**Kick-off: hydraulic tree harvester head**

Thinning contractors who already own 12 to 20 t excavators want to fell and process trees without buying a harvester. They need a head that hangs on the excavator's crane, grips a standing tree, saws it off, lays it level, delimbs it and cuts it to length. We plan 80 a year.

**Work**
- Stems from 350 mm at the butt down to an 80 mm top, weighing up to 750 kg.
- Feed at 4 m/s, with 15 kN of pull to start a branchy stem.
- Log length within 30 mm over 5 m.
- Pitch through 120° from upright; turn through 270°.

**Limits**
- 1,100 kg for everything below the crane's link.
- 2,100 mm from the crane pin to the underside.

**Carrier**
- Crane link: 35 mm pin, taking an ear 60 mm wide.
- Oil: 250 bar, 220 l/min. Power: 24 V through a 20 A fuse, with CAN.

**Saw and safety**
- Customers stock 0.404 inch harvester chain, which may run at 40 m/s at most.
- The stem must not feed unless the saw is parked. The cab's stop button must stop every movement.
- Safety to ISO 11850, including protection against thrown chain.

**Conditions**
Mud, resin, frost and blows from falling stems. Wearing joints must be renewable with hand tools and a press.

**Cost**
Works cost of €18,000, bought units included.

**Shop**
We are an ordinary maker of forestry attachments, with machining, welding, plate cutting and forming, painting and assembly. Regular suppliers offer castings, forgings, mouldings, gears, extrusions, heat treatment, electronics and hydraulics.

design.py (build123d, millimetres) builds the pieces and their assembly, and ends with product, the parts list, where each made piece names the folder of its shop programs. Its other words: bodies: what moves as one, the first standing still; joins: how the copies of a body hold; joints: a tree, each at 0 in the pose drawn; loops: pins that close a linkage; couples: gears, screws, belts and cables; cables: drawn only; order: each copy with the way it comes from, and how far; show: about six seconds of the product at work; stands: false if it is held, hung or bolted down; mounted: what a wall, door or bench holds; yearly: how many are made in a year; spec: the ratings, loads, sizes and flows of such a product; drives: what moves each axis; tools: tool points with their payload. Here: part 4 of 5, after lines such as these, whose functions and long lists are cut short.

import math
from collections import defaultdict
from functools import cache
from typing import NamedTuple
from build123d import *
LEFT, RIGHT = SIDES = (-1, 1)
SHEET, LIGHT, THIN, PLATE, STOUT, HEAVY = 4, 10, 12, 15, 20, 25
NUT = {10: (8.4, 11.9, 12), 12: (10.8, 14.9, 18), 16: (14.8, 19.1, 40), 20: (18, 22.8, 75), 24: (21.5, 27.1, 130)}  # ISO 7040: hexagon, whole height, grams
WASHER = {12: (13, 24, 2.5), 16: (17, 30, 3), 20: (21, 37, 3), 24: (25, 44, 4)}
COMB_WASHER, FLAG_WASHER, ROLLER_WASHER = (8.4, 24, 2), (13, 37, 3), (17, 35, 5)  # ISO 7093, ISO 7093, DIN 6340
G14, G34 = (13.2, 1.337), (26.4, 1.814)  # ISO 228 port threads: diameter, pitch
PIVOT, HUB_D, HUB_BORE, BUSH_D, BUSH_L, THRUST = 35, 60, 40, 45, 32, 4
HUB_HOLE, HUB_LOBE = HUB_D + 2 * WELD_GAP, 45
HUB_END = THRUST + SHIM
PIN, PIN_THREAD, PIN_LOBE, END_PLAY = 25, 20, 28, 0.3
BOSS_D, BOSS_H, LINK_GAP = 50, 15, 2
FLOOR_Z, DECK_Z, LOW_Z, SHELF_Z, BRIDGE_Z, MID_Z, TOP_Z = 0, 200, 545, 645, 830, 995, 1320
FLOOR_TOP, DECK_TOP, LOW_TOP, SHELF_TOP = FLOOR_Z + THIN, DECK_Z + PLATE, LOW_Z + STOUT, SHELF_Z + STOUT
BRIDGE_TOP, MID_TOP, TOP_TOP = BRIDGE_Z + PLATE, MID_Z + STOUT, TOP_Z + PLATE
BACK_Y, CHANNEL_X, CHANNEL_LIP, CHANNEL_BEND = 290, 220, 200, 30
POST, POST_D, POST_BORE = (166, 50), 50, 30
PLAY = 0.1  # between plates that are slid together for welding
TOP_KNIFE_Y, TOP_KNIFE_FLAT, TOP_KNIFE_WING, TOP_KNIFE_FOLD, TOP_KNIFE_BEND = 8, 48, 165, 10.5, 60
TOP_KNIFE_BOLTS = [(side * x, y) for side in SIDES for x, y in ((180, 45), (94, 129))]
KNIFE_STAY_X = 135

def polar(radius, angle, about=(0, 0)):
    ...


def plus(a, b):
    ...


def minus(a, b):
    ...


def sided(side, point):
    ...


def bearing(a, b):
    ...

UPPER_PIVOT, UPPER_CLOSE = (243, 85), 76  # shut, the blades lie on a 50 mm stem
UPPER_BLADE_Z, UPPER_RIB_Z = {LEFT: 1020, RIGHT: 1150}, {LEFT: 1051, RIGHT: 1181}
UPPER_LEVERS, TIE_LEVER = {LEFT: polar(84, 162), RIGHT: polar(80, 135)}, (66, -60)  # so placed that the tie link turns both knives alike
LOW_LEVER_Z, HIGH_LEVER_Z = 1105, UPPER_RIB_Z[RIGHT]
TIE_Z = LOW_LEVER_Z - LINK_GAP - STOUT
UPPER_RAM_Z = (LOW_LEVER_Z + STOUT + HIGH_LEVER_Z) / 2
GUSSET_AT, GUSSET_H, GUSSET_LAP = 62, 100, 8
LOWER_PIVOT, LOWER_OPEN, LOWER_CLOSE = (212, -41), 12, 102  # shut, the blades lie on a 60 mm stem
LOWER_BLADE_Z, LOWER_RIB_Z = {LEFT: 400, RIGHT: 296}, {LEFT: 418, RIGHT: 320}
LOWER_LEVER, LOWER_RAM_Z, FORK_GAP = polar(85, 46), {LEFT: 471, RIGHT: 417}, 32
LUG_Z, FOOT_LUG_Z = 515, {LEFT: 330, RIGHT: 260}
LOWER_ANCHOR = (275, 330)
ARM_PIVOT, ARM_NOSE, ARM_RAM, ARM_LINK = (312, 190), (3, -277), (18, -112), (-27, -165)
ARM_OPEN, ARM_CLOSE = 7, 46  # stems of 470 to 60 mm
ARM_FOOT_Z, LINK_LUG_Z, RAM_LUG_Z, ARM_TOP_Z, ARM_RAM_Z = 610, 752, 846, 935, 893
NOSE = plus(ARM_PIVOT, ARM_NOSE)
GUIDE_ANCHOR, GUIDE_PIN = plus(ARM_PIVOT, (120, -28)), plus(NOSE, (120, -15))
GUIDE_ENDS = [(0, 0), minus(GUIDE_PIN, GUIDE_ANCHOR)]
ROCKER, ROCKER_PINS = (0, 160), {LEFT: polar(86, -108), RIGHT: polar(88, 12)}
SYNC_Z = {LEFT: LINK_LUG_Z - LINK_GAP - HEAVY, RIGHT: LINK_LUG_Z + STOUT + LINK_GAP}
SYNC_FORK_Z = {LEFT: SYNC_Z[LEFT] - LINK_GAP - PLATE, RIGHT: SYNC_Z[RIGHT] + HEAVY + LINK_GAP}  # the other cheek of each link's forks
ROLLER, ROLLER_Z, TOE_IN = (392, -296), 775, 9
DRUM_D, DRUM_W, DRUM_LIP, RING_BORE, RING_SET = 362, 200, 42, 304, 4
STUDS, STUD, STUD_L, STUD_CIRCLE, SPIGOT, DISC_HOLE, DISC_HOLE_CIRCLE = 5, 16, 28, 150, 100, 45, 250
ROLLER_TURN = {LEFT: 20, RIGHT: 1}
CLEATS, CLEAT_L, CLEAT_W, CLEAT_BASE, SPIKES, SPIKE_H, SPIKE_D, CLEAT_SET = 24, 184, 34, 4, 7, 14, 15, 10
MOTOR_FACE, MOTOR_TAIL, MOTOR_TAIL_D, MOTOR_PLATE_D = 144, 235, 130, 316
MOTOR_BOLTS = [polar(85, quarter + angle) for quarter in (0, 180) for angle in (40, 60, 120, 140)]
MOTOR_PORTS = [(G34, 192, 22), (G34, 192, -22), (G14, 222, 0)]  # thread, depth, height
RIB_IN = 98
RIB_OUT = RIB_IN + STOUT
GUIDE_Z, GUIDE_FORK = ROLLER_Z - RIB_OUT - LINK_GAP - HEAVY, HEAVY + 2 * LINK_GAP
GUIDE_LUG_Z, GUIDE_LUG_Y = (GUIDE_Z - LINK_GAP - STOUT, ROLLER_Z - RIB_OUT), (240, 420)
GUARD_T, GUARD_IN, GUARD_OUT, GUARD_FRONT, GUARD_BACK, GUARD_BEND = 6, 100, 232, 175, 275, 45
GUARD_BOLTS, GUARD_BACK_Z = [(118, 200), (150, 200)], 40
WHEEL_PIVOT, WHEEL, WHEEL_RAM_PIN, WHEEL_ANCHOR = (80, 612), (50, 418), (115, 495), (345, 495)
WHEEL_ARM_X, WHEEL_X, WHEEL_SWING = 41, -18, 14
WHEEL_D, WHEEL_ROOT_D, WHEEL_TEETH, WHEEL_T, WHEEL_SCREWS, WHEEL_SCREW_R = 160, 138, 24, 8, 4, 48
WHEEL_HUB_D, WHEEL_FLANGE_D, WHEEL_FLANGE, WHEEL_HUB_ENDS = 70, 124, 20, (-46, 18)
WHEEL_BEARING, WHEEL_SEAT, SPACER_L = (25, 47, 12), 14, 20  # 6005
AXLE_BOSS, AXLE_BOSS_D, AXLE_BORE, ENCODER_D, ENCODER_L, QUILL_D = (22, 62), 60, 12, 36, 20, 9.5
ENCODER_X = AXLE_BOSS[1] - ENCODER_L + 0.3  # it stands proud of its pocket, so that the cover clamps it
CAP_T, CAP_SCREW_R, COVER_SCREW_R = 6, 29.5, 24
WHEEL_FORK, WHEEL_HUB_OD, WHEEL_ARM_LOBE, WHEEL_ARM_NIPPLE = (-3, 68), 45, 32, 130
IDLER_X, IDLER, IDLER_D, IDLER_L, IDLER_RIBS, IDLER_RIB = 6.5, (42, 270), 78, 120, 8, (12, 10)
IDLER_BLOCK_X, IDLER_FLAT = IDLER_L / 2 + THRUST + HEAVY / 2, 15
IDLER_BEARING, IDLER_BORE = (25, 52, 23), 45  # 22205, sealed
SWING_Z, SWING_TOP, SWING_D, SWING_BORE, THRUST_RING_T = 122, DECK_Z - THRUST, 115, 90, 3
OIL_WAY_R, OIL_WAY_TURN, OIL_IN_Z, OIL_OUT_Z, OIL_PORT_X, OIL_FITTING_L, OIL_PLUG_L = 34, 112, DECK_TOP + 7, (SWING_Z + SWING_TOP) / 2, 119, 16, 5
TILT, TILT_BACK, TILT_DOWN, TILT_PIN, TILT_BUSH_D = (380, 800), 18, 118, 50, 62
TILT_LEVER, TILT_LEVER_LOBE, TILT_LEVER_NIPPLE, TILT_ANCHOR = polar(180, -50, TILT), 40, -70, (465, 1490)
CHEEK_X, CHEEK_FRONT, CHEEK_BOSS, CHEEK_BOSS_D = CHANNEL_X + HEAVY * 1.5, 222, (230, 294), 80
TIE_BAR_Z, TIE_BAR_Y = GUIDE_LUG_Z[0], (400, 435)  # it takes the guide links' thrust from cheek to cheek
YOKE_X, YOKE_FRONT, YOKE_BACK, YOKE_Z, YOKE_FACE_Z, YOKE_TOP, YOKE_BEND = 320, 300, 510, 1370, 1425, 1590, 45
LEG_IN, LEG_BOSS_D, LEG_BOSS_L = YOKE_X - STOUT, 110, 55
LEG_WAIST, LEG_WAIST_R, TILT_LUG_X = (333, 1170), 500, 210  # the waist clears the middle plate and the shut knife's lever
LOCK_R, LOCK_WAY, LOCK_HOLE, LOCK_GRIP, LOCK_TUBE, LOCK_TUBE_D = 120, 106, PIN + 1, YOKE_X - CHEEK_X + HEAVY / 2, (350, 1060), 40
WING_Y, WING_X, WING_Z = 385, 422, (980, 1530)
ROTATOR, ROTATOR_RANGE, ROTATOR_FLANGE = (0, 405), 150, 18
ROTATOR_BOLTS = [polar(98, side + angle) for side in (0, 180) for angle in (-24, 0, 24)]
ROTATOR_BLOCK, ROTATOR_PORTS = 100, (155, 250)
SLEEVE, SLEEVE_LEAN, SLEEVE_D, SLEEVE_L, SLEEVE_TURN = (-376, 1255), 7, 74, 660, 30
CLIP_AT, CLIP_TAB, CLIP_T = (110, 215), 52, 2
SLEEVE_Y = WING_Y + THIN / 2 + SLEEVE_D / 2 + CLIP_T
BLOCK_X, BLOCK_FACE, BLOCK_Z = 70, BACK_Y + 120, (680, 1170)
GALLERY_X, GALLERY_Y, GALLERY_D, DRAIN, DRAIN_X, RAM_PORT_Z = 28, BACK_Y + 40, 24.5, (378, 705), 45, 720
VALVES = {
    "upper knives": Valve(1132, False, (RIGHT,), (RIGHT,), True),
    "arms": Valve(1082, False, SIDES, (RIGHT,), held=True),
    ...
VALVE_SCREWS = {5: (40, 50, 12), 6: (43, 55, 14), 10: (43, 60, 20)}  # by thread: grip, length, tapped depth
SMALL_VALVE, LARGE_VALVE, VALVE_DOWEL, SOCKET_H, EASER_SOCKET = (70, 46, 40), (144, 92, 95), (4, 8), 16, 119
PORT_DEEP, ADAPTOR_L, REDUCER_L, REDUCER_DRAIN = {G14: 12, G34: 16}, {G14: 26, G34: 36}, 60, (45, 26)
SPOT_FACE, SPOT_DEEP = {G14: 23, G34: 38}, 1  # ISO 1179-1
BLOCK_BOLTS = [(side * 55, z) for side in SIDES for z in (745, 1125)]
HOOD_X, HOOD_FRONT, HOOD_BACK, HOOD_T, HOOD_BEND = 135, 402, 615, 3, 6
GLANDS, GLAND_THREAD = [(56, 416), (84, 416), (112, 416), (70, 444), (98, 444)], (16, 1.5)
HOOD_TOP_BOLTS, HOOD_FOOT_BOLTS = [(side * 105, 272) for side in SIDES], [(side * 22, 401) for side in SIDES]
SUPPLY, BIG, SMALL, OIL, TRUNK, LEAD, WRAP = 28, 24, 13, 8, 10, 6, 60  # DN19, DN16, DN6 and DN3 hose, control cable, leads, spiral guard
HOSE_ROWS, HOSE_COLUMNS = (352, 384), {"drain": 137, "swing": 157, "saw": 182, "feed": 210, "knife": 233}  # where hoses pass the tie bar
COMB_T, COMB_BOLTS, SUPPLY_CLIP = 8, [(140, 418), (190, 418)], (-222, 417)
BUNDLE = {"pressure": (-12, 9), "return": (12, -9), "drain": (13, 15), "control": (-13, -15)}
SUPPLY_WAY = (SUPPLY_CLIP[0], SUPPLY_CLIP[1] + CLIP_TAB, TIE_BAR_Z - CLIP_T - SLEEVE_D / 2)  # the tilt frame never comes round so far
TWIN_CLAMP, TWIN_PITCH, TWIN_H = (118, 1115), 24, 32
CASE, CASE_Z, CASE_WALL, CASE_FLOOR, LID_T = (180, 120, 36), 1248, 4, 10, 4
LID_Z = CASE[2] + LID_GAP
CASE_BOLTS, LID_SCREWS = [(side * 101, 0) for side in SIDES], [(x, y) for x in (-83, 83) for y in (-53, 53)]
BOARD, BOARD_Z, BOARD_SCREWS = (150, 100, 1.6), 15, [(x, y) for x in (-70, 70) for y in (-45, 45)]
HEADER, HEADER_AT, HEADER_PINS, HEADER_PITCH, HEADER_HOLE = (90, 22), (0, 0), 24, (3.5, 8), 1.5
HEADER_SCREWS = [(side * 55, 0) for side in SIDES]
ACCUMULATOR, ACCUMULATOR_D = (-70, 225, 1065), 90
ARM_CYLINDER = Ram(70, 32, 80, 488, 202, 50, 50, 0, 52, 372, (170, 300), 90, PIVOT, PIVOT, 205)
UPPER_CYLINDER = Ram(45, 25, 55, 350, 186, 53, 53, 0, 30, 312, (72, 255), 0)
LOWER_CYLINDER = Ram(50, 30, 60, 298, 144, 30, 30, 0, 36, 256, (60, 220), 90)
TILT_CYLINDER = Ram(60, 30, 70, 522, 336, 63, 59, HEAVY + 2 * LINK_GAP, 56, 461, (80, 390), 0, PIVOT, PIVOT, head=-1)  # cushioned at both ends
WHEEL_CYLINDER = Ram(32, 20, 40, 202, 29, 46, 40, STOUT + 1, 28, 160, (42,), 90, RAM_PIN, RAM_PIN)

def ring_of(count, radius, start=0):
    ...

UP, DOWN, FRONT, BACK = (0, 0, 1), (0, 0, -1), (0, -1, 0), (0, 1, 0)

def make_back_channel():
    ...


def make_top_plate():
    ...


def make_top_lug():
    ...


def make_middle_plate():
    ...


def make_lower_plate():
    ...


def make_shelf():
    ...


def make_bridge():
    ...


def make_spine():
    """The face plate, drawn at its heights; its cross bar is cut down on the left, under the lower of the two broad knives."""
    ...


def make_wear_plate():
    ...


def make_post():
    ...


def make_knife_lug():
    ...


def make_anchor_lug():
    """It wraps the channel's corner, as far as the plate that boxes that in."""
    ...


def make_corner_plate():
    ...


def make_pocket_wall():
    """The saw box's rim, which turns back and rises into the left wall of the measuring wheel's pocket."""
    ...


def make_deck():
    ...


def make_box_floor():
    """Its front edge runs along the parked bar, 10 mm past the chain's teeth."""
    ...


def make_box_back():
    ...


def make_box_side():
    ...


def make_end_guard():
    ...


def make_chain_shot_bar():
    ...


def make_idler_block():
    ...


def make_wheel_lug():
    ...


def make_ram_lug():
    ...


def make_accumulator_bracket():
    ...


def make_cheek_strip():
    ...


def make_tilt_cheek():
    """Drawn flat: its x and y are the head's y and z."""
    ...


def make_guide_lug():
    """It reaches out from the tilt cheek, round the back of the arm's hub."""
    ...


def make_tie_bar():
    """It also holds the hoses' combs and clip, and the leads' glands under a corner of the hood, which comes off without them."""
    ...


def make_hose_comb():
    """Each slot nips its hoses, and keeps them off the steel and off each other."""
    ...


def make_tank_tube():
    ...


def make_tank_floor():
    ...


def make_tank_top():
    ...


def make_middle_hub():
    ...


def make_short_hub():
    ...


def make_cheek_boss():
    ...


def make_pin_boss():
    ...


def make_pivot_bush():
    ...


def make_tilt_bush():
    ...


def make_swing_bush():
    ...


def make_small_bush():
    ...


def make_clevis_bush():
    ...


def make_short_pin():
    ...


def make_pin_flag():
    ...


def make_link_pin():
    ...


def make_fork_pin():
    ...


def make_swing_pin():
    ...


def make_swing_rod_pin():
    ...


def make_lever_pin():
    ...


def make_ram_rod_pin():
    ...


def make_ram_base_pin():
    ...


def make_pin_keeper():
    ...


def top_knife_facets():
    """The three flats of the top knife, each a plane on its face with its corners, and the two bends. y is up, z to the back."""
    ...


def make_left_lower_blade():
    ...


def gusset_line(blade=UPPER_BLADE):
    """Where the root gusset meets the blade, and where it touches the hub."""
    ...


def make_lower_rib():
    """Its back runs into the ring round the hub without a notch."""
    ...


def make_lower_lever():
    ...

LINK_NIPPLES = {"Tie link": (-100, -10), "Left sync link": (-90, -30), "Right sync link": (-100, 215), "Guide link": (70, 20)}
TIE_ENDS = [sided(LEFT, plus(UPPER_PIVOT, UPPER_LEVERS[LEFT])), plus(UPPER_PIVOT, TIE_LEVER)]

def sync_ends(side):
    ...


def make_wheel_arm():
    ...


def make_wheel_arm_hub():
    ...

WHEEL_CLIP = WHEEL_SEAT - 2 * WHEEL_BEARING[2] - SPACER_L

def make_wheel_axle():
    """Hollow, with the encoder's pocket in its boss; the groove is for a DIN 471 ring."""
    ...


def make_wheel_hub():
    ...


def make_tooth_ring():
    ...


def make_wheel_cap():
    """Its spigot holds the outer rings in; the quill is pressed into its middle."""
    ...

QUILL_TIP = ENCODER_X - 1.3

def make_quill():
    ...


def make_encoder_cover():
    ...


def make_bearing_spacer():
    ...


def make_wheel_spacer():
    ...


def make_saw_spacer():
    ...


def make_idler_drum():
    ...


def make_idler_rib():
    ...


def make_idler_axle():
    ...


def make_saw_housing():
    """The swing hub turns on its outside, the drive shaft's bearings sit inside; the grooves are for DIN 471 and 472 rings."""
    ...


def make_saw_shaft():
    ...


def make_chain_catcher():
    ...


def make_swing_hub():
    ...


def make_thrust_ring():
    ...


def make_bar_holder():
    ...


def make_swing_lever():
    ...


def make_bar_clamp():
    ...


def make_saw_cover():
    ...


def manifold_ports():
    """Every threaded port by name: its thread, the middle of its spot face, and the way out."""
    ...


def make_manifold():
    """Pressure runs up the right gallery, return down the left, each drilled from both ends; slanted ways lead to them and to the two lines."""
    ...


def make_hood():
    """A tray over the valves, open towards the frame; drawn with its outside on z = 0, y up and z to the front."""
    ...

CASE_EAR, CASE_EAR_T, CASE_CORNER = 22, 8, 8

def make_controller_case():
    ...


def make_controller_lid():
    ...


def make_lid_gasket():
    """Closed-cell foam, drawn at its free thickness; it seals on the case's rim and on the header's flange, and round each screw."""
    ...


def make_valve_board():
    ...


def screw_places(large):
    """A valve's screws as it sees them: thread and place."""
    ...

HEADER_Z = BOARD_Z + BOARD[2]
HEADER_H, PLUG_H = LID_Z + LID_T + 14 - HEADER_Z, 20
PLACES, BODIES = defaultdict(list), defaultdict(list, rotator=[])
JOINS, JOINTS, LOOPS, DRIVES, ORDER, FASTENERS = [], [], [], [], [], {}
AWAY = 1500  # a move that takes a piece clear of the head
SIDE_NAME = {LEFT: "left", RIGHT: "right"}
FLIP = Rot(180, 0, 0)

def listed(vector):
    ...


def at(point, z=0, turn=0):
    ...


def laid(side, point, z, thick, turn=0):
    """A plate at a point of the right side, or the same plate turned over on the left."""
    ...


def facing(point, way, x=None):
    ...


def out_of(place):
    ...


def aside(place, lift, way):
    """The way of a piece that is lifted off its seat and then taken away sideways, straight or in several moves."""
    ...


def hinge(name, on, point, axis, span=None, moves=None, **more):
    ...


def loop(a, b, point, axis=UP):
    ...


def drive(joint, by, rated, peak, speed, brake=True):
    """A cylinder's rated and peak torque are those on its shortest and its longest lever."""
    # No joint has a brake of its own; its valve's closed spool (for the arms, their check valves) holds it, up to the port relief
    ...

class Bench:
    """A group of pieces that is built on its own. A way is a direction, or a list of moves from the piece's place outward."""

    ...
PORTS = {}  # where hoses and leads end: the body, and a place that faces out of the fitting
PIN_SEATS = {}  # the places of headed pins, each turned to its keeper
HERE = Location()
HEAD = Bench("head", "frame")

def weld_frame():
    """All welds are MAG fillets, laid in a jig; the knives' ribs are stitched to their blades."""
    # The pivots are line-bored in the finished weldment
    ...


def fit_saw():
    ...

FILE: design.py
def fit_measuring_wheel():
    across, rolling = (1, 0, 0), "measuring wheel"
    on_axle = lambda x, turn=0: facing((x, *WHEEL), across, BACK) * Rot(0, 0, turn)
    wheel, wide = Bench(rolling), WHEEL_BEARING[2]
    wheel.put("Wheel hub", on_axle(0))
    for side in SIDES:
        ring = on_axle(WHEEL_X + side * WHEEL_FLANGE / 2, 45 * (side > 0)) * (FLIP if side < 0 else HERE)
        wheel.put("Tooth ring", ring)
        for point in ring_of(WHEEL_SCREWS, WHEEL_SCREW_R):
            wheel.bolt(8, 25, ring * at(point, WHEEL_T))
    for x in (WHEEL_SEAT - wide, WHEEL_CLIP):
        wheel.unit((-1, 0, 0), ("Wheel bearing outer ring", rolling, on_axle(x)), ("Wheel bearing inner ring", "measuring arm", on_axle(x)))
        if x != WHEEL_CLIP:
            wheel.put("Bearing spacer", on_axle(x) * FLIP, body="measuring arm")
            wheel.put("Wheel spacer", on_axle(x) * FLIP)
    cap = Bench("wheel cap", rolling)
    quill = cap.put("Quill", on_axle(0), press=[cap.put("Wheel cap", on_axle(0))])
    cap.put("Encoder magnet", on_axle(QUILL_TIP - 3), glue=[quill])

    arm, greased = Bench("measuring arm"), (0, *polar(1, WHEEL_ARM_NIPPLE))
    plate, place = arm.put("Wheel arm", Pos(WHEEL_ARM_X, 0, 0)), facing((WHEEL_FORK[0] + THRUST, *WHEEL_PIVOT), across, greased)
    hub = arm.put("Wheel arm hub", place, weld=[plate])
    arm.put("Wheel axle", on_axle(0), weld=[plate])
    arm.bushes("Small bush", hub, place, WHEEL_FORK[1] - WHEEL_FORK[0] - 2 * THRUST)
    arm.put("Grease nipple", facing((WHEEL_ARM_X, *polar(WHEEL_ARM_LOBE, WHEEL_ARM_NIPPLE, WHEEL_PIVOT)), greased))
    arm.fit(wheel, (-1, 0, 0))
    arm.put("Axle circlip", on_axle(WHEEL_CLIP) * FLIP)
    arm.fit(cap, (-1, 0, 0))
    arm.put("Length encoder", on_axle(ENCODER_X))
    arm.put("Encoder cover", on_axle(ENCODER_X + ENCODER_L))
    for turn in range(45, 360, 90):
        arm.bolt(5, 16, on_axle(WHEEL_HUB_ENDS[0] - CAP_T) * at(polar(CAP_SCREW_R, turn)) * FLIP, body=rolling, kind="Cap screw")
        arm.bolt(4, 12, on_axle(ENCODER_X + ENCODER_L + SHEET) * at(polar(COVER_SCREW_R, turn)), kind="Cap screw")
    PORTS["encoder"] = ("measuring arm", on_axle(ENCODER_X + ENCODER_L + 18))
    HEAD.fit(arm, [(0, 0, -101), (0, -AWAY, 0)])
    HEAD.headed_pin("Lever pin", PIN_SEATS["measuring arm"])
    hinge("measuring arm", "frame", (WHEEL_ARM_X, *WHEEL_PIVOT), across, [0, WHEEL_SWING])
    hinge(rolling, "measuring arm", (WHEEL_X, *WHEEL), across)
    by = HEAD.cylinder("Wheel ram", WHEEL_CYLINDER, "wheel ram", (WHEEL_ARM_X, *WHEEL_ANCHOR), (WHEEL_ARM_X, *WHEEL_RAM_PIN), across, "frame", "measuring arm", [(0, 125, 0), (-2.5, 0, 0), (0, AWAY, 0)])
    HEAD.headed_pin("Ram rod pin", facing((WHEEL_ARM_X + WHEEL_CYLINDER.rod_wide / 2, *WHEEL_RAM_PIN), across, UP), "wheel ram rod", nut_then=(0, -1, 0.3))
    HEAD.headed_pin("Ram base pin", PIN_SEATS["wheel ram"], pin_then=BACK, nut_then=BACK)
    drive("measuring arm", by, 240, 280, 60, brake=False)  # it only presses out, at 30 bar, and the stem moves it

    idler, place = Bench("idler"), facing((IDLER_X - IDLER_L / 2, *IDLER), across, BACK)
    drum = idler.put("Idler drum", place)
    for k in range(IDLER_RIBS):
        rib = place * Rot(0, 0, 360 * k / IDLER_RIBS) * Pos(IDLER_D / 2, 0, 0)
        idler.put("Idler rib", rib, Plane(rib).x_dir, weld=[drum])
    ends = place * Pos(0, 0, IDLER_L), place * FLIP
    for end in ends:
        seat = end * Pos(0, 0, -IDLER_BEARING[2])
        ring, _ = idler.unit(out_of(end), ("Idler bearing outer ring", "idler", seat), ("Idler bearing inner ring", "frame", seat))
        JOINS.append([ring, drum, "press"])
    idler.put("Idler axle", facing((IDLER_X, *IDLER), across, DOWN), body="frame")
    for end in ends:
        idler.put("Idler shims", end, body="frame")
    HEAD.fit(idler, FRONT)
    for side in SIDES:
        HEAD.bolt(10, 30, facing((IDLER_X + side * IDLER_BLOCK_X, IDLER[0] - IDLER_FLAT / 2, IDLER[1]), FRONT), kind="Cap screw")
    hinge("idler", "frame", (IDLER_X, *IDLER), across)


def fit_hydraulics():
    block = Bench("valve block", "frame")
    block.put("Manifold", HERE)
    for name, (thread, point, way) in manifold_ports().items():
        if name.startswith("plug"):
            block.put("Port plug", facing(point, way))
        elif name == "ram":
            reducer = facing(point, way, DOWN)
            block.put("Reducing valve", reducer)
        else:
            block.adaptor(name, thread, facing(point, way))
    PORTS["ram feed"] = ("frame", reducer * Pos(0, 0, REDUCER_L))
    PORTS["ram relief"] = ("frame", reducer * facing((REDUCER_DRAIN[1], 0, REDUCER_DRAIN[0]), (1, 0, 0)))
    for name, valve in VALVES.items():
        place, under = facing((0, BLOCK_FACE, valve.z), BACK, (1, 0, 0)), SMALL_VALVE[2] * (valve.eased + 2 * valve.held)
        if valve.eased:
            block.put("Knife pressure valve", place)
            PORTS[f"{name} pressure"] = ("frame", place * Pos(EASER_SOCKET, 0, under + SOCKET_H))
        if valve.held:  # the reliefs lie on the cylinder's side of the checks
            block.put("Arm relief valve", place)
            block.put("Arm check valve", place * Pos(0, 0, SMALL_VALVE[2]))
        block.put("Large valve" if valve.large else "Tilt valve" if name == "tilt" else "Arm valve" if valve.held else "Small valve", place * Pos(0, 0, under))
        for d, point in screw_places(valve.large):
            grip, long, _ = VALVE_SCREWS[d]
            seat = place * at(point, grip + under)
            if valve.held:  # the stack is too high for standard screws
                block.put("Stack bolt", seat)
            else:
                block.bolt(d, long + under, seat, kind="Cap screw")
        PORTS[f"{name} coils"] = ("frame", place * Pos(0, 0, under + LARGE_VALVE[2] * valve.large + SMALL_VALVE[2] + SOCKET_H))
    HEAD.fit(block, BACK)
    for x, z in BLOCK_BOLTS:
        HEAD.bolt(12, 30, facing((x, BACK_Y - LIGHT, z), FRONT), (x * 5, -abs(x) * 3, 0))
    vessel = facing(ACCUMULATOR, (1, 0, 0))
    HEAD.put("Accumulator", vessel, aside(vessel, 33, [(0, -100, 0), (1, 0, 0)]))
    nut = vessel * Pos(0, 0, -LIGHT) * FLIP
    HEAD.put("Accumulator nut", nut, aside(nut, 23, FRONT))
    PORTS["accumulator"] = ("frame", vessel * Pos(0, 0, -32) * FLIP)

    box, place = Bench("controller", "frame"), facing((0, BACK_Y, CASE_Z), BACK, (1, 0, 0))
    box.put("Controller case", place)
    for point in BOARD_SCREWS:
        box.put("Board spacer", place * at(point, CASE_FLOOR))
    box.put("Board header", place * at(HEADER_AT, HEADER_Z), solder=[box.put("Valve board", place * Pos(0, 0, BOARD_Z))])
    for point in BOARD_SCREWS:
        box.bolt(3, 12, place * at(point, HEADER_Z), kind="Cap screw")
    box.put("Lid gasket", place * Pos(0, 0, CASE[2]))
    for point in LID_SCREWS:
        box.put("Lid stop", place * at(point, CASE[2]))
    box.put("Controller lid", place * Pos(0, 0, LID_Z))
    for d, long, points in ((4, 12, LID_SCREWS), (3, 10, HEADER_SCREWS)):
        for point in points:
            box.bolt(d, long, place * at(point, LID_Z + LID_T), kind="Cap screw")
    HEAD.fit(box, BACK)
    for point in CASE_BOLTS:
        HEAD.bolt(8, 16, place * at(point, CASE_EAR_T))
    plug = place * at(HEADER_AT, HEADER_Z + HEADER_H)
    HEAD.put("Loom plug", plug)
    HEAD.bolt(4, 40, plug * Pos(0, 0, PLUG_H), kind="Cap screw")
    PORTS.update({f"plug {x} {y}": ("frame", plug * Pos(x, y, PLUG_H)) for x in (-42, -34, -26, -18, -10, 10, 18, 26, 34, 42) for y in (-7, 7)})

    for point in GLANDS:
        gland = at(point, TIE_BAR_Z + PLATE)
        HEAD.put("Cable gland", gland, aside(gland, 9, BACK))
    for side in SIDES:
        HEAD.put("Hose comb", laid(side, (0, 0), TIE_BAR_Z + PLATE, COMB_T), BACK)
        for point in COMB_BOLTS:
            seat = at(sided(side, point), TIE_BAR_Z + PLATE + COMB_T)
            HEAD.put("Comb washer", seat, aside(seat, 1, BACK))
            HEAD.bolt(8, 20, seat * Pos(0, 0, COMB_WASHER[2]), BACK)
    clip = facing(SUPPLY_WAY, (1, 0, 0), FRONT)
    HEAD.put("Sleeve clip", clip, BACK)
    HEAD.bolt(8, 16, at(SUPPLY_CLIP, TIE_BAR_Z - 2 * CLIP_T) * FLIP)
    twin = facing((TWIN_CLAMP[0], BACK_Y - LIGHT, TWIN_CLAMP[1]), FRONT, (1, 0, 0))
    HEAD.put("Twin clamp", twin)
    HEAD.bolt(8, 55, twin * Pos(0, 0, TWIN_H + SMALL))
    HEAD.put("Hood", facing((0, HOOD_BACK, 0), FRONT, (1, 0, 0)), BACK)
    for point in HOOD_TOP_BOLTS:
        HEAD.bolt(10, 16, at(point, TOP_TOP + HOOD_T))
    for point in HOOD_FOOT_BOLTS:
        HEAD.bolt(8, 16, at(point, BLOCK_Z[0] - HOOD_T) * FLIP, BACK)


def fit_lower_knife(side):
    name, pivot, size = f"{SIDE_NAME[side]} lower knife", sided(side, LOWER_PIVOT), "Short" if side == LEFT else "Middle"
    knife, place, level = Bench(name), at(pivot, FOOT_LUG_Z[side] + STOUT + HUB_END, 90 + side * 120), LOWER_RAM_Z[side]
    hub = knife.put(f"{size} hub", place)
    blade = knife.put(f"{SIDE_NAME[side].title()} lower blade", at(pivot, LOWER_BLADE_Z[side]), weld=[hub])
    knife.put("Lower rib", laid(side, LOWER_PIVOT, LOWER_RIB_Z[side], STOUT), UP, weld=[hub, blade])
    for z in (level - FORK_GAP / 2 - PLATE, level + FORK_GAP / 2):
        lever = knife.put("Lower lever", laid(side, LOWER_PIVOT, z, PLATE), UP, weld=[hub])
    base, end = sided(side, LOWER_ANCHOR), sided(side, plus(LOWER_PIVOT, LOWER_LEVER))
    knife.keeper(name, lever, end, z + PLATE, UP, pivot)
    knife.line_hub(f"{size} hub", hub, place)
    HEAD.fit(knife, (1, -1, 0))
    HEAD.flagged_pin(f"{size} pin", at(pivot, LUG_Z + STOUT, bearing(pivot, sided(side, POST))), then=(side, -1, 0))
    hinge(name, "frame", (*pivot, level), (0, 0, -side), [-LOWER_OPEN, LOWER_CLOSE])
    by = HEAD.cylinder("Lower cylinder", LOWER_CYLINDER, f"{SIDE_NAME[side]} lower", (*base, level), (*end, level), (0, 0, -side), "frame", name, (side, 0, 0))
    HEAD.headed_pin("Fork pin", PIN_SEATS[name], name, (side, 0, 0), BACK)
    HEAD.headed_pin("Fork pin", PIN_SEATS[f"lower anchor {side}"], None, BACK, BACK)
    drive(name, by, 1600, 3300, 70)  # at 200 bar


def link(name, piece, place, ends, thick, flanges):
    """A link with its two bushes, whose flanges face up or down; where they face alike, shims take up the play on the bare side."""
    bench, kind = Bench(name), "Link" if thick == HEAVY else "Tie"
    bar = bench.put(piece, place)
    for end, way, turn in zip(ends, flanges, LINK_NIPPLES[piece]):
        eye = Plane(place * at(end, thick / 2, turn))
        middle = facing(eye.origin, way, eye.x_dir)
        bench.line_eye(f"{kind} bush", bar, middle, thick, PIN_LOBE)
        if flanges[0] == flanges[1]:
            bench.put(f"{kind} shims", middle * FLIP * Pos(0, 0, thick / 2))
    return bench


def roller_frame(side):
    """The carrier's place: x outward, y back along the roller's axis, from the middle of the disc."""
    return laid(side, ROLLER, ROLLER_Z, 0, -TOE_IN)


def fit_rocker():
    rocker, place = Bench("rocker"), at(ROCKER, SHELF_TOP + HUB_END, 150)
    hub = rocker.put("Short hub", place)
    rocker.put("Left rocker lug", at(ROCKER, SYNC_FORK_Z[LEFT]), weld=[hub])
    for side, piece, z, thick in ((LEFT, "Rocker plate", LINK_LUG_Z, STOUT), (RIGHT, "Right rocker lug", SYNC_FORK_Z[RIGHT], PLATE)):
        rocker.keeper(f"rocker {side}", rocker.put(piece, at(ROCKER, z), weld=[hub]), sync_ends(side)[1], z + thick, UP, ROCKER)
    rocker.line_hub("Short hub", hub, place)
    HEAD.fit(rocker, (-1, -0.25, 0))
    HEAD.flagged_pin("Short pin", at(ROCKER, BRIDGE_TOP, 90), then=(1, -0.5, 0))
    hinge("rocker", "frame", (*ROCKER, LINK_LUG_Z), UP)
    for side in SIDES:
        ends, level, name = sync_ends(side), SYNC_Z[side], f"{SIDE_NAME[side]} sync link"
        HEAD.fit(link(name, name.capitalize(), Pos(0, 0, level), ends, HEAVY, [(0, 0, -side)] * 2), (side, -0.15, 0))
        past_bridge = (-1, -0.5, 0) if side == LEFT else [(0, 0, 32), (0, -10, 0), (1, 0, 0)]
        HEAD.headed_pin("Link pin", PIN_SEATS[f"rocker {side}"], "rocker", past_bridge, [(side * 80, 0, 0), FRONT])
        hinge(name, "rocker", (*ends[1], level), UP)


def fit_arm(side):
    hand, out = SIDE_NAME[side], (side, 0, 0)
    pivot, eye = sided(side, ARM_PIVOT), sync_ends(side)[0]
    arm, place = Bench(f"{hand} arm"), at(pivot, LOW_TOP + HUB_END, 90 - side * 70)
    hub = arm.put("Arm hub", place)
    below = []
    for piece, z, web in (("Arm foot plate", ARM_FOOT_Z, "Arm lower web"), ("Arm link lug", LINK_LUG_Z, "Arm upper web"), ("Arm ram lug", RAM_LUG_Z, "Arm prop")):
        plate = arm.put(piece, laid(side, ARM_PIVOT, z, STOUT), UP, weld=[hub, *below])
        below = [arm.put(web, at(pivot, z + STOUT, bearing((0, 0), sided(side, ARM_RAM))), weld=[plate] if web == "Arm prop" else [hub, plate])]
        if web == ("Arm lower web" if side == LEFT else "Arm upper web"):
            arm.put("Arm fork lug", laid(side, ARM_PIVOT, SYNC_FORK_Z[side], PLATE), UP, weld=[hub, *below])
        if piece == "Arm link lug":
            arm.keeper(arm.name, plate, eye, z + STOUT * (side == LEFT), (0, 0, -side), pivot, FRONT)
    top = arm.put("Arm top plate", laid(side, ARM_PIVOT, ARM_TOP_Z, STOUT), UP, weld=[hub, *below])
    arm.put("Arm boss", at(sided(side, plus(ARM_PIVOT, ARM_RAM)), ARM_TOP_Z - BOSS_H), out, weld=[top])
    arm.line_hub("Arm hub", hub, place)
    HEAD.fit(arm, (side, -1.25, 0))
    HEAD.steps[-1]["aside"] = {f"Arm cylinder {part}-1": [-side * STOUT, 0, 0] for part in ("barrel", "rod")}  # it still lies loose
    HEAD.flagged_pin("Arm pin", at(pivot, MID_TOP, -90))
    hinge(arm.name, "frame", (*pivot, ROLLER_Z), (0, 0, -side), [-ARM_OPEN, ARM_CLOSE] if side == RIGHT else None)

    HEAD.headed_pin("Link pin", PIN_SEATS[arm.name], arm.name, FRONT, FRONT)
    loop(f"{hand} sync link", arm.name, (*eye, SYNC_Z[side]))

def fit_roller(side):
    hand, nose, frame = SIDE_NAME[side], sided(side, NOSE), roller_frame(side)
    axis = frame * Rot(-90, 0, 0)
    back, carrier = out_of(axis), Bench(f"{hand} carrier")
    plate = carrier.put("Motor plate", axis * Pos(0, 0, MOTOR_FACE))
    ribs = [carrier.put("Carrier rib", frame * Pos(0, 0, z), back, weld=[plate]) for z in (-RIB_OUT, RIB_IN)]
    lug = carrier.put("Carrier lug", laid(side, ROLLER, GUIDE_LUG_Z[0], STOUT, -TOE_IN), back, weld=[plate])
    carrier.keeper(carrier.name, lug, sided(side, GUIDE_PIN), GUIDE_LUG_Z[0], DOWN, sided(side, ROLLER))
    place = at(nose, ARM_FOOT_Z + STOUT + HUB_END, 90 - side * 30)
    carrier.line_hub("Long hub", carrier.put("Long hub", place, weld=ribs), place)
    guide = link(f"{hand} guide link", "Guide link", laid(side, GUIDE_ANCHOR, GUIDE_Z, HEAVY), GUIDE_ENDS, HEAVY, (DOWN, UP))
    carrier.fit(guide, BACK)
    carrier.headed_pin("Guide pin", PIN_SEATS[carrier.name], nut_then=BACK)
    by = carrier.unit(-back, ("Feed motor case", carrier.name, axis), ("Feed motor hub", f"{hand} roller", axis * Rot(0, 0, ROLLER_TURN[side])))
    for point in MOTOR_BOLTS:
        carrier.bolt(12, 40, axis * at(point, MOTOR_FACE + STOUT))
    for k, (thread, deep, y) in enumerate(MOTOR_PORTS):
        carrier.adaptor(f"{hand} feed motor {k}", thread, axis * facing((MOTOR_TAIL_D / 2 - 15, y, deep), (1, 0, 0)))
    HEAD.fit(carrier, FRONT)
    HEAD.flagged_pin("Carrier pin", at(nose, ARM_TOP_Z + STOUT, 90), f"{hand} arm")
    hinge(carrier.name, f"{hand} arm", (*nose, ROLLER_Z), UP)
    HEAD.headed_pin("Guide pin", PIN_SEATS[f"guide anchor {side}"])
    hinge(guide.name, "frame", (*sided(side, GUIDE_ANCHOR), GUIDE_Z), UP)
    loop(guide.name, carrier.name, (*sided(side, GUIDE_PIN), GUIDE_Z))
    guard = Bench(f"{hand} motor guard", carrier.name)
    guard.put("Guard back", frame * Pos(0, GUARD_BACK - GUARD_T, 0) * Rot(side * 90, 0, 0), back, weld=[guard.put("Motor guard", frame)])
    HEAD.fit(guard, Plane(frame).x_dir)
    for point in GUARD_BOLTS:
        for face in (HERE, FLIP):
            HEAD.bolt(10, 25, frame * at(point) * face * Pos(0, 0, RIB_OUT + GUARD_T), Plane(frame).x_dir, carrier.name)

    roller, turned = Bench(f"{hand} roller"), axis * Rot(0, 0, ROLLER_TURN[side])
    drum = roller.put("Drum", turned)
    roller.put("Roller disc", turned, -back, weld=[drum])
    roller.put("Drum ring", turned * Pos(0, 0, RING_SET - DRUM_LIP), -back, weld=[drum])
    for k in range(CLEATS):
        middle = DRUM_W / 2 - DRUM_LIP + CLEAT_SET * (k % 2 - 0.5)
        roller.put("Cleat", axis * Rot(0, 0, 360 * k / CLEATS) * facing((DRUM_D / 2, 0, middle), (1, 0, 0), (0, 0, 1)), weld=[drum])
    HEAD.fit(roller, -back)
    for point in ring_of(STUDS, STUD_CIRCLE / 2):
        HEAD.put("Roller washer", turned * at(point) * FLIP, body=roller.name)
        HEAD.put(f"Lock nut M{STUD}", turned * at(point, -ROLLER_WASHER[2]) * FLIP, body=roller.name)
    hinge(roller.name, carrier.name, axis.position, -back * side)  # forward draws the stem through the knives towards the saw
    drive(roller.name, by, 1500, 1800, 220 * 6)


def fit_arms():
    end, base = [(*sided(side, plus(ARM_PIVOT, ARM_RAM)), ARM_RAM_Z) for side in SIDES]
    by = HEAD.cylinder("Arm cylinder", ARM_CYLINDER, "arm", base, end, UP, "right arm", "left arm", (1, 0, 0))
    for side in SIDES:
        fit_arm(side)
    for side, eye in zip(SIDES, (end, base)):
        HEAD.flagged_pin("Stub pin", at(eye[:2], ARM_TOP_Z + STOUT, 90), f"{SIDE_NAME[side]} arm", (side, 0, 0))
    drive("right arm", by, 8800, 11000, 45)  # both arms together, at 160 bar: each roller presses with 20 kN


def fit_upper_knives():
    tie, top = link("tie link", "Tie link", Pos(0, 0, TIE_Z), TIE_ENDS, STOUT, (UP, UP)), HIGH_LEVER_Z + HEAVY
    HEAD.fit(tie, (1, 0, 0))
    end, base = [(*sided(side, plus(UPPER_PIVOT, UPPER_LEVERS[side])), UPPER_RAM_Z) for side in SIDES]
    by = HEAD.cylinder("Upper cylinder", UPPER_CYLINDER, "upper", base, end, UP, "right upper knife", "left upper knife", (1, 0, 0))
    for side in SIDES:
        hand, pivot = SIDE_NAME[side].title(), sided(side, UPPER_PIVOT)
        knife, place = Bench(f"{SIDE_NAME[side]} upper knife"), at(pivot, MID_TOP + HUB_END, 90 - side * 30)
        hub = knife.put("Long hub", place)
        blade = knife.put(f"{hand} upper blade", at(pivot, UPPER_BLADE_Z[side]), weld=[hub])
        foot, touch = gusset_line()
        way = bearing(foot, touch)
        knife.put("Root gusset", laid(side, plus(UPPER_PIVOT, polar(LIGHT / 2, way + 90, foot)), UPPER_BLADE_Z[side], GUSSET_H, way), UP, weld=[hub, blade])
        rib = knife.put(f"{hand} upper rib", laid(side, UPPER_PIVOT, UPPER_RIB_Z[side], HEAVY), UP, weld=[hub, blade])
        knife.put("Rib doubler", laid(side, UPPER_PIVOT, UPPER_RIB_Z[side] - STOUT, STOUT), DOWN, weld=[rib, blade])
        low = knife.put(f"{hand} low lever", laid(side, UPPER_PIVOT, LOW_LEVER_Z, STOUT), (0, 0, -side), weld=[hub])
        if side == LEFT:
            high = knife.put("Left high lever", laid(side, UPPER_PIVOT, HIGH_LEVER_Z, HEAVY), UP, weld=[hub])
            knife.keeper("left tie", high, TIE_ENDS[0], top, UP, pivot)
        else:
            knife.put("Tie post", at(TIE_ENDS[1], LOW_LEVER_Z + STOUT), (1, 1, 0), weld=[low, rib])
            knife.keeper("right tie", rib, TIE_ENDS[1], top, UP, polar(HUB_LOBE, 0, pivot))
            knife.keeper("upper cylinder", rib, base[:2], top, UP, pivot)
        knife.line_hub("Long hub", hub, place)
        HEAD.fit(knife, (side, 0.1, 0))
        HEAD.flagged_pin("Long pin", at(pivot, TOP_TOP, 90))
        hinge(knife.name, "frame", (*pivot, UPPER_RAM_Z), (0, 0, -side), [0, UPPER_CLOSE] if side == RIGHT else None)
    hinge(tie.name, "right upper knife", (*TIE_ENDS[1], TIE_Z), UP)
    loop(tie.name, "left upper knife", (*TIE_ENDS[0], TIE_Z))
    HEAD.headed_pin("Tie pin", PIN_SEATS["left tie"], "left upper knife", nut_then=[(100, 0, 0), FRONT])
    HEAD.headed_pin("Tie pin", PIN_SEATS["right tie"], "right upper knife", nut_then=(1, 0, 0))
    HEAD.headed_pin("Lever pin", PIN_SEATS["upper cylinder"], "right upper knife", nut_then=(1, 0.2, 0))
    drive("right upper knife", by, 2700, 5000, 65)  # both knives together, at 200 bar


def fit_top_knife():
    knife = Bench("top knife", "frame")
    base = knife.put("Knife base", Pos(0, 0, TOP_TOP))
    blade = knife.put("Top knife", facing((0, TOP_KNIFE_Y, TOP_TOP + 1), BACK, (-1, 0, 0)), FRONT, weld=[base])
    for side in SIDES:
        face = top_knife_facets()[0][1 if side == LEFT else 2][0]
        x, _, y = face.from_local_coords((-side * (KNIFE_STAY_X - TOP_KNIFE_FLAT), 0, PLATE))
        knife.put("Knife stay", at((-x, TOP_KNIFE_Y + y), TOP_TOP + PLATE, -side * TOP_KNIFE_FOLD), weld=[base, blade])
    HEAD.fit(knife, UP)
    for point in TOP_KNIFE_BOLTS:
        HEAD.bolt(16, 60, at(point, TOP_TOP + PLATE))
        HEAD.nut(16, at(point, TOP_Z) * FLIP, 31, FRONT)


def fit_tilt_frame():
    tilt, across = Bench("tilt frame"), (1, 0, 0)
    yoke = tilt.put("Yoke", HERE)
    face = tilt.put("Yoke face", Pos(0, YOKE_FRONT + 5, 0), FRONT, weld=[yoke])
    tilt.put("Yoke pad", at(ROTATOR, YOKE_TOP - PLATE - STOUT), DOWN, weld=[yoke])
    pins = {}
    for side in SIDES:
        out = (side, 0, 0)
        tilt.put("Tilt lug", Plane.YZ.offset(side * (TILT_LUG_X + PLATE / 2)).location, DOWN, weld=[yoke, face])
        tilt.put("Arm boss", facing((side * (YOKE_X - PLATE - BOSS_H), *TILT_ANCHOR), out), BACK, weld=[yoke])
        leg = tilt.put("Tilt leg", Pos(side * (LEG_IN + STOUT / 2), 0, 0), DOWN, weld=[yoke])
        pins[side] = facing((side * LEG_IN, *TILT), out, DOWN)
        boss = tilt.put("Leg boss", pins[side], weld=[leg])
        plate = tilt.put(f"{SIDE_NAME[side].title()} wing", at((0, WING_Y), 0, 90 - side * 90), out, weld=[leg, yoke, boss])
        stowed = at((side * LOCK_TUBE[0], WING_Y - (THIN + LOCK_TUBE_D) / 2), LOCK_TUBE[1])
        tilt.put("Lock pin", stowed * Pos(0, 0, LOCK_GRIP), snap=[tilt.put("Lock tube", stowed, FRONT, weld=[plate])])
    flange = at(ROTATOR, YOKE_TOP)
    by = tilt.unit(UP, ("Rotator body", "rotator", flange), ("Rotator shaft", "tilt frame", flange))
    for point in ROTATOR_BOLTS:
        seat, out = flange * at(point, ROTATOR_FLANGE), (*point, 0)
        tilt.fasten("Washer", 16, None, seat, out)
        tilt.fasten("Nut", 16, None, seat * Pos(0, 0, WASHER[16][2]), out)
        tilt.put("Lock nut M16", seat * Pos(0, 0, WASHER[16][2] + NUT[16][0]), out)
        tilt.bolt(16, 100, flange * at(point, -PLATE - STOUT) * FLIP)
    for side in SIDES:
        for name, z in zip(("port", "union"), ROTATOR_PORTS):
            PORTS[f"rotator {name} {side}"] = ("rotator", flange * facing((-ROTATOR_BLOCK - 22, side * 28, z), (-1, 0, 0)))
    JOINTS[:0] = [
        {"name": "rotator", "type": "hinge", "on": "rotator", "moves": "tilt frame", "at": [*ROTATOR, YOKE_TOP], "axis": UP, "range": [-ROTATOR_RANGE, ROTATOR_RANGE]},
        {"name": "tilt", "type": "hinge", "on": "tilt frame", "moves": "frame", "at": [0, *TILT], "axis": across, "range": [-TILT_BACK, TILT_DOWN]},
    ]
    drive("rotator", by, 1800, 2200, 120)
    HEAD.fit(tilt, BACK)
    for side in SIDES:
        out = (side, 0, 0)
        HEAD.flagged_pin("Tilt pin", pins[side] * Pos(0, 0, LEG_BOSS_L), "tilt frame")
        by = HEAD.cylinder("Tilt cylinder", TILT_CYLINDER, f"{SIDE_NAME[side]} tilt", (side * CHEEK_X, *TILT_ANCHOR), (side * CHEEK_X, *TILT_LEVER), (-side, 0, 0), "tilt frame", "frame", BACK)
        HEAD.flagged_pin("Stub pin", facing((side * YOKE_X, *TILT_ANCHOR), out, FRONT), "tilt frame")
        HEAD.headed_pin("Clevis pin", facing((side * (CHEEK_X + TILT_CYLINDER.rod_wide / 2), *TILT_LEVER), out, (0, *minus(TILT_ANCHOR, TILT_LEVER))) * Rot(0, 0, 90), f"{SIDE_NAME[side]} tilt rod", nut_then=BACK)
    drive("tilt", by, 8700, 10000, 55)  # both cylinders raise the head, at 250 bar, though one is named; the peak is that with the head plumb


def fit_hose_sleeve():
    sleeve, place = Bench("hose sleeve", "tilt frame"), Location((SLEEVE[0], SLEEVE_Y, SLEEVE[1]), (0, -SLEEVE_LEAN, 0))
    guard = sleeve.put("Hose sleeve", place)
    for along in CLIP_AT[::-1]:
        sleeve.put("Sleeve clip", place * Pos(0, 0, along), -out_of(place), clamp=[guard])
    HEAD.fit(sleeve, (-1, 1, 0))
    for along in CLIP_AT:
        HEAD.bolt(8, 16, place * facing((CLIP_TAB, CLIP_T - SLEEVE_D / 2, along), BACK), (0, 1, 0.6), "tilt frame")
    for name, point in BUNDLE.items():
        PORTS[f"crane {name}"] = ("tilt frame", place * at(point, SLEEVE_L + 10) * FLIP)


weld_frame()
fit_saw()
fit_measuring_wheel()
fit_hydraulics()
for each in SIDES:
    fit_lower_knife(each)
fit_rocker()
fit_arms()
for each in SIDES:
    fit_roller(each)
fit_upper_knives()
fit_top_knife()
fit_tilt_frame()
fit_hose_sleeve()
ORDER += HEAD.steps



CABLES, SLACK = [], "slack"


def cable(d, *stops):
    """It runs round corners, each on a body (the frame unless one is named); round a SLACK one it hangs in a free curve."""
    # Hoses are held only at grommets, clamps, combs and clips; between these and a moving port they lie loose, and give.
    stops = [stop if isinstance(stop[0], str) else ("frame", stop) for stop in stops]
    points = [Vector(point) for _, point in stops]
    ways = [(q - p).normalized() for p, q in zip(points, points[1:])]
    through = []
    for (body, _), point, before, after in zip(stops, points, ways[:1] + ways, ways + ways[-1:]):
        reach = 3.15 * d * math.tan(math.radians(before.get_angle(after)) / 2)
        if body != SLACK:
            through += [[body, listed(point + way * step), listed(way)] for way, step in ((before, -reach), (after, reach))[reach < PLAY :]]
    CABLES.append({"d": d, "finish": "black rubber", "through": through})


def hose(d, start, first, *corners):
    """From a port, so far straight out of it, round corners, and straight into the last port."""
    *corners, last, end = corners
    (body_a, a), (body_b, b) = PORTS[start], PORTS[end]
    cable(d, (body_a, a.position), (body_a, a.position + out_of(a) * first), *corners, (body_b, b.position + out_of(b) * last), (body_b, b.position))


FEED_LOOP, FEED_RISE = (205, 368, 400), (240, 352, 600)  # its end on the frame, and that on the carrier
FEED_LOW = 185


def feed_loop(side, outward=0, across=0):
    """The hanging loop from the frame to a carrier, for a hose that lies so far off the middle of the spiral guard."""
    start, end = Vector(sided(side, FEED_LOOP)), (roller_frame(side) * at(FEED_RISE[:2], side * (FEED_RISE[2] - ROLLER_Z))).position
    under = lambda point: Vector(point.X, point.Y, FEED_LOW - outward)
    way = (under(end) - under(start)).normalized()
    start, end = [point + way * step + Vector(UP).cross(way) * side * across for point, step in ((start, -outward), (end, outward))]
    return [("frame", start), (SLACK, under(start)), ("frame", under((2 * start + end) / 3)), (SLACK, under(end)), (f"{SIDE_NAME[side]} carrier", end)]


def above(stop, z):
    body, point = stop
    return (body, (point.X, point.Y, z))


def lay_hoses():
    (front, back), x = HOSE_ROWS, HOSE_COLUMNS
    to_column = lambda name, thread=G14: x[name] - BLOCK_X + SPOT_DEEP - ADAPTOR_L[thread]
    clamped = lambda side: [(TWIN_CLAMP[0] + side * TWIN_PITCH / 2, BACK_Y - LIGHT - TWIN_H, z) for z in (1145, 1085)]
    hose(SMALL, "upper knives b 1", 42, (152, 380, 1262), (141, 250, 1262), (SLACK, (115, 135, 1300)), 5, "upper cap")
    hose(SMALL, "upper knives a 1", 44, (133, 350, 1262), (128, 235, 1262), (SLACK, (60, 180, 1310)), 60, "upper gland")
    hose(SMALL, "arms a 1", 60, (152, 350, 1210), (122, 248, 1210), *clamped(LEFT), (106, 245, 990), (SLACK, (125, 235, 880)), 60, "arm gland")
    hose(SMALL, "arms b 1", 78, (171, 380, 1210), (131, 248, 1210), *clamped(RIGHT), (130, 245, 990), 75, "arm cap")
    hose(SMALL, "arms a -1", 50, 43, "accumulator")
    hose(SMALL, "ram feed", x["saw"] - BLOCK_X - REDUCER_L, (x["saw"], front, 650), (x["saw"], front, 585), 48, "wheel ram cap")
    hose(OIL, "ram relief", 66, 27, "ram drain")
    hose(SMALL, "bar swing a -1", to_column("swing"), (-x["swing"], 303, 890), (-x["swing"], 303, 725), (-x["swing"], front, 670), (-x["swing"], front, 600), (-114, 329, 480), (-114, 320, 164), 95, "swing cap")
    hose(SMALL, "bar swing b -1", 80, (-175, 302, 918), (-175, 305, 830), (-x["swing"], 325, 740), (-x["swing"], back, 675), (-x["swing"], back, 530), (-114, 345, 450), (-114, 345, 135), (-280, 230, 135), 85, "swing gland")
    hose(OIL, "oil pump", 48, (-135, 312, 232), (-240, 285, 226), 60, "oil in")
    hose(OIL, "oil out", 10, OIL_OUT_Z - SWING_Z - SHEET, "chain oil")
    hose(BIG, "saw a -1", to_column("saw", G34), (-x["saw"], back, 560), (-160, 450, 450), (-160, 450, 300), (-422, 440, 330), 200, "saw motor 0")
    hose(BIG, "saw b -1", to_column("saw", G34), (-x["saw"], front, 540), (-152, 385, 440), (-152, 422, 300), (-378, 412, 330), 200, "saw motor 1")
    hose(SMALL, "saw drain", 48, (-118, 372, 600), (-122, 380, 520), (-128, 400, 420), (-132, 430, 268), (-400, 425, 295), 200, "saw motor 2")
    for side in SIDES:
        hand, level = SIDE_NAME[side], LOWER_RAM_Z[side]
        on = lambda *points: [sided(side, point) for point in points]
        barrel = lambda *points: [(f"{hand} tilt barrel", point) for point in on(*points)]
        hose(SMALL, f"tilt a {side}", 48, *on((143, 435, 1054), (143, 435, 770)), (SLACK, sided(side, (146, 525, 770))), 43, f"{hand} tilt gland")
        hose(SMALL, f"tilt b {side}", 48, *on((143, 412, 950), (143, 412, 740)), (SLACK, sided(side, (165, 620, 740))), *barrel((174, 535, 1100), (160, 520, 1330)), 43, f"{hand} tilt cap")
        hose(SMALL, f"lower knives a {side}", to_column("knife"), *on(*[(x["knife"], y, z) for y, z in ((303, 935), (303, 735), (front, 675), (front, 600))], (x["knife"], 385, 545), (370, 385, 530), (375, 350, level)), 48, f"{hand} lower cap")
        hose(SMALL, f"lower knives b {side}", to_column("knife"), *on(*[(x["knife"], y, z) for y, z in ((322, 915), (322, 755), (back, 690), (back, 600))], (x["knife"], 405, 545), (405, 405, 530), (400, 250, level)), 62, f"{hand} lower gland")
        for line, d, column, y, offset, port in (("a", BIG, "feed", back, (-8, 9), int(side == RIGHT)), ("b", BIG, "feed", front, (0, -15), int(side == LEFT)), ("drain", SMALL, "drain", DRAIN[0], (14, 14), 2)):
            hanging, (thread, _, rise) = feed_loop(side, *offset), MOTOR_PORTS[port]
            hose(d, f"feed {line} {side}", to_column(column, thread), *on((x[column], y, 590), *([(140, 420, 550), (218, 420, 535)] if column == "drain" else [])), above(hanging[0], 430), *hanging, above(hanging[-1], ROLLER_Z - side * rise), 80 if d == BIG else 95, f"{hand} feed motor {port}")
        cable(WRAP, *feed_loop(side))
        hose(SMALL, f"rotator port {side}", 42, 42, f"rotator union {side}")

    def to_crane(name, joins, reach):
        """Through the clip under the tie bar, clear of the tilt frame's sweep, and up outside the tilt pin."""
        out, (_, y, z) = BUNDLE[name][0], Vector(SUPPLY_WAY) + (0, *BUNDLE[name][::-1])
        return [(joins, y, z), (out - reach, y, z), SLEEVE_L + 90, f"crane {name}"]

    gland = lambda k, drop: [(*GLANDS[k], TIE_BAR_Z + z) for z in (95, -drop)]
    hose(SUPPLY, "pressure", 96, *to_crane("pressure", -90, 460))
    hose(SUPPLY, "return", 117, *to_crane("return", -160, 460))
    hose(SMALL, "drain", 63, *to_crane("drain", -90, 443))
    hose(TRUNK, "plug 42 7", 170, (70, 560, 1180), (70, 575, 720), *gland(3, 85), (-80, 450, 523), *to_crane("control", -170, 460))
    for (name, valve), across in zip(VALVES.items(), (-10, 10, -18, 18, -26, -34, -42)):
        hose(LEAD, f"plug {across} 7", 226, (across, 592, valve.z + 45), 592 - PORTS[f"{name} coils"][1].position.Y, f"{name} coils")
    for name, across, y in (("upper knives", 34, 500), ("lower knives", 26, 540)):  # the lower one passes over the arms' coil
        hose(LEAD, f"plug {across} 7", y - 366, y - 466, f"{name} pressure")
    hose(LEAD, "plug 42 -7", 28, (139, 394, 1300), (137, 320, 1272), (137, 250, 1273), (170, 205, 1265), (160, 225, 1150), (155, 222, 990), (SLACK, (140, 215, 870)), 30, "arm sensor")
    hose(LEAD, "plug 34 -7", 205, (112, 575, 1230), (112, 575, 700), *gland(2, 40), (110, 340, 465), (110, 200, 465), 28, "encoder")
    hose(LEAD, "plug 26 -7", 215, (98, 585, 1230), (98, 585, 700), *gland(4, 70), 25, "pump coil")
    hose(LEAD, "plug 18 -7", 225, (84, 595, 1230), (84, 595, 700), *gland(1, 120), (-115, 430, 480), (-115, 430, 225), (-240, 400, 218), (-250, 240, 218), (-255, 80, 228), 30, "home switch")
    hose(LEAD, "plug 10 -7", 235, (56, 604, 1230), (56, 604, 700), *gland(0, 105), (-108, 400, 495), (-108, 400, 118), (-185, 290, 118), (-190, 240, 150), 50, "swing sensor")


lay_hoses()


def copies(name, piece):
    return [place * piece for place in PLACES[name]]


if __name__ == "__main__":
    assembly = Compound(children=[
        *copies("Back channel", make_back_channel()),  # Back channel
        *copies("Deck", make_deck()),  # Deck
        *copies("Pocket wall", make_pocket_wall()),  # Pocket wall
        *copies("Pin boss", make_pin_boss()),  # Pin boss
        *copies("Post", make_post()),  # Post
        *copies("Knife lug", make_knife_lug()),  # Knife lug
        *copies("Idler block", make_idler_block()),  # Idler block
        *copies("Lower plate", make_lower_plate()),  # Lower plate
        *copies("Wheel lug", make_wheel_lug()),  # Wheel lug
        *copies("Shelf", make_shelf()),  # Shelf
        *copies("Bridge", make_bridge()),  # Bridge
        *copies("Middle plate", make_middle_plate()),  # Middle plate
        *copies("Accumulator bracket", make_accumulator_bracket()),  # Accumulator bracket
        *copies("Cheek strip", make_cheek_strip()),  # Cheek strip
        *copies("Tilt cheek", make_tilt_cheek()),  # Tilt cheek
        *copies("Cheek boss", make_cheek_boss()),  # Cheek boss
        *copies("Guide lug", make_guide_lug()),  # Guide lug
        *copies("Corner plate", make_corner_plate()),  # Corner plate
        *copies("Tie bar", make_tie_bar()),  # Tie bar
        *copies("Hose comb", make_hose_comb()),  # Hose comb
        *copies("Pin keeper", make_pin_keeper()),  # Pin keeper
        *copies("Clevis bush", make_clevis_bush()),  # Clevis bush
        *copies("Anchor lug", make_anchor_lug()),  # Anchor lug
        *copies("Ram lug", make_ram_lug()),  # Ram lug
        *copies("Spine", make_spine()),  # Spine
        *copies("Wear plate", make_wear_plate()),  # Wear plate
        *copies("Top plate", make_top_plate()),  # Top plate
        *copies("Top lug", make_top_lug()),  # Top lug
        *copies("Tank tube", make_tank_tube()),  # Tank tube
        *copies("Tank floor", make_tank_floor()),  # Tank floor
        *copies("Tank top", make_tank_top()),  # Tank top
        *copies("Box back", make_box_back()),  # Box back
        *copies("Chain shot bar", make_chain_shot_bar()),  # Chain shot bar
        *copies("Box floor", make_box_floor()),  # Box floor
        *copies("Box side", make_box_side()),  # Box side
        *copies("End guard", make_end_guard()),  # End guard
        *copies("Tilt bush", make_tilt_bush()),  # Tilt bush
        *copies("Swing hub", make_swing_hub()),  # Swing hub
        *copies("Bar holder", make_bar_holder()),  # Bar holder
        *copies("Swing lever", make_swing_lever()),  # Swing lever
        *copies("Swing bush", make_swing_bush()),  # Swing bush
        *copies("Link pin", make_link_pin()),  # Link pin
        *copies("Swing pin", make_swing_pin()),  # Swing pin
        *copies("Swing rod pin", make_swing_rod_pin()),  # Swing rod pin
        *copies("Saw housing", make_saw_housing()),  # Saw housing
        *copies("Bearing spacer", make_bearing_spacer()),  # Bearing spacer
        *copies("Saw spacer", make_saw_spacer()),  # Saw spacer
        *copies("Saw shaft", make_saw_shaft()),  # Saw shaft
        *copies("Thrust ring", make_thrust_ring()),  # Thrust ring
        *copies("Bar clamp", make_bar_clamp()),  # Bar clamp
        *copies("Chain catcher", make_chain_catcher()),  # Chain catcher
        *copies("Saw cover", make_saw_cover()),  # Saw cover
        *copies("Wheel hub", make_wheel_hub()),  # Wheel hub
        *copies("Tooth ring", make_tooth_ring()),  # Tooth ring
        *copies("Wheel spacer", make_wheel_spacer()),  # Wheel spacer
        *copies("Wheel cap", make_wheel_cap()),  # Wheel cap
        *copies("Quill", make_quill()),  # Quill
        *copies("Wheel arm", make_wheel_arm()),  # Wheel arm
        *copies("Wheel arm hub", make_wheel_arm_hub()),  # Wheel arm hub
        *copies("Wheel axle", make_wheel_axle()),  # Wheel axle
        *copies("Small bush", make_small_bush()),  # Small bush
        *copies("Encoder cover", make_encoder_cover()),  # Encoder cover
        *copies("Lever pin", make_lever_pin()),  # Lever pin
        *copies("Ram rod pin", make_ram_rod_pin()),  # Ram rod pin
        *copies("Ram base pin", make_ram_base_pin()),  # Ram base pin
        *copies("Idler drum", make_idler_drum()),  # Idler drum
        *copies("Idler rib", make_idler_rib()),  # Idler rib
        *copies("Idler axle", make_idler_axle()),  # Idler axle
        *copies("Manifold", make_manifold()),  # Manifold
        *copies("Controller case", make_controller_case()),  # Controller case
        *copies("Valve board", make_valve_board()),  # Valve board
        *copies("Lid gasket", make_lid_gasket()),  # Lid gasket
        *copies("Controller lid", make_controller_lid()),  # Controller lid
        *copies("Hood", make_hood()),  # Hood
        *copies("Short hub", make_short_hub()),  # Short hub
        *copies("Left lower blade", make_left_lower_blade()),  # Left lower blade
        *copies("Lower rib", make_lower_rib()),  # Lower rib
        *copies("Lower lever", make_lower_lever()),  # Lower lever
        *copies("Pivot bush", make_pivot_bush()),  # Pivot bush
        *copies("Short pin", make_short_pin()),  # Short pin
        *copies("Pin flag", make_pin_flag()),  # Pin flag
        *copies("Fork pin", make_fork_pin()),  # Fork pin
        *copies("Middle hub", make_middle_hub()),  # Middle hub
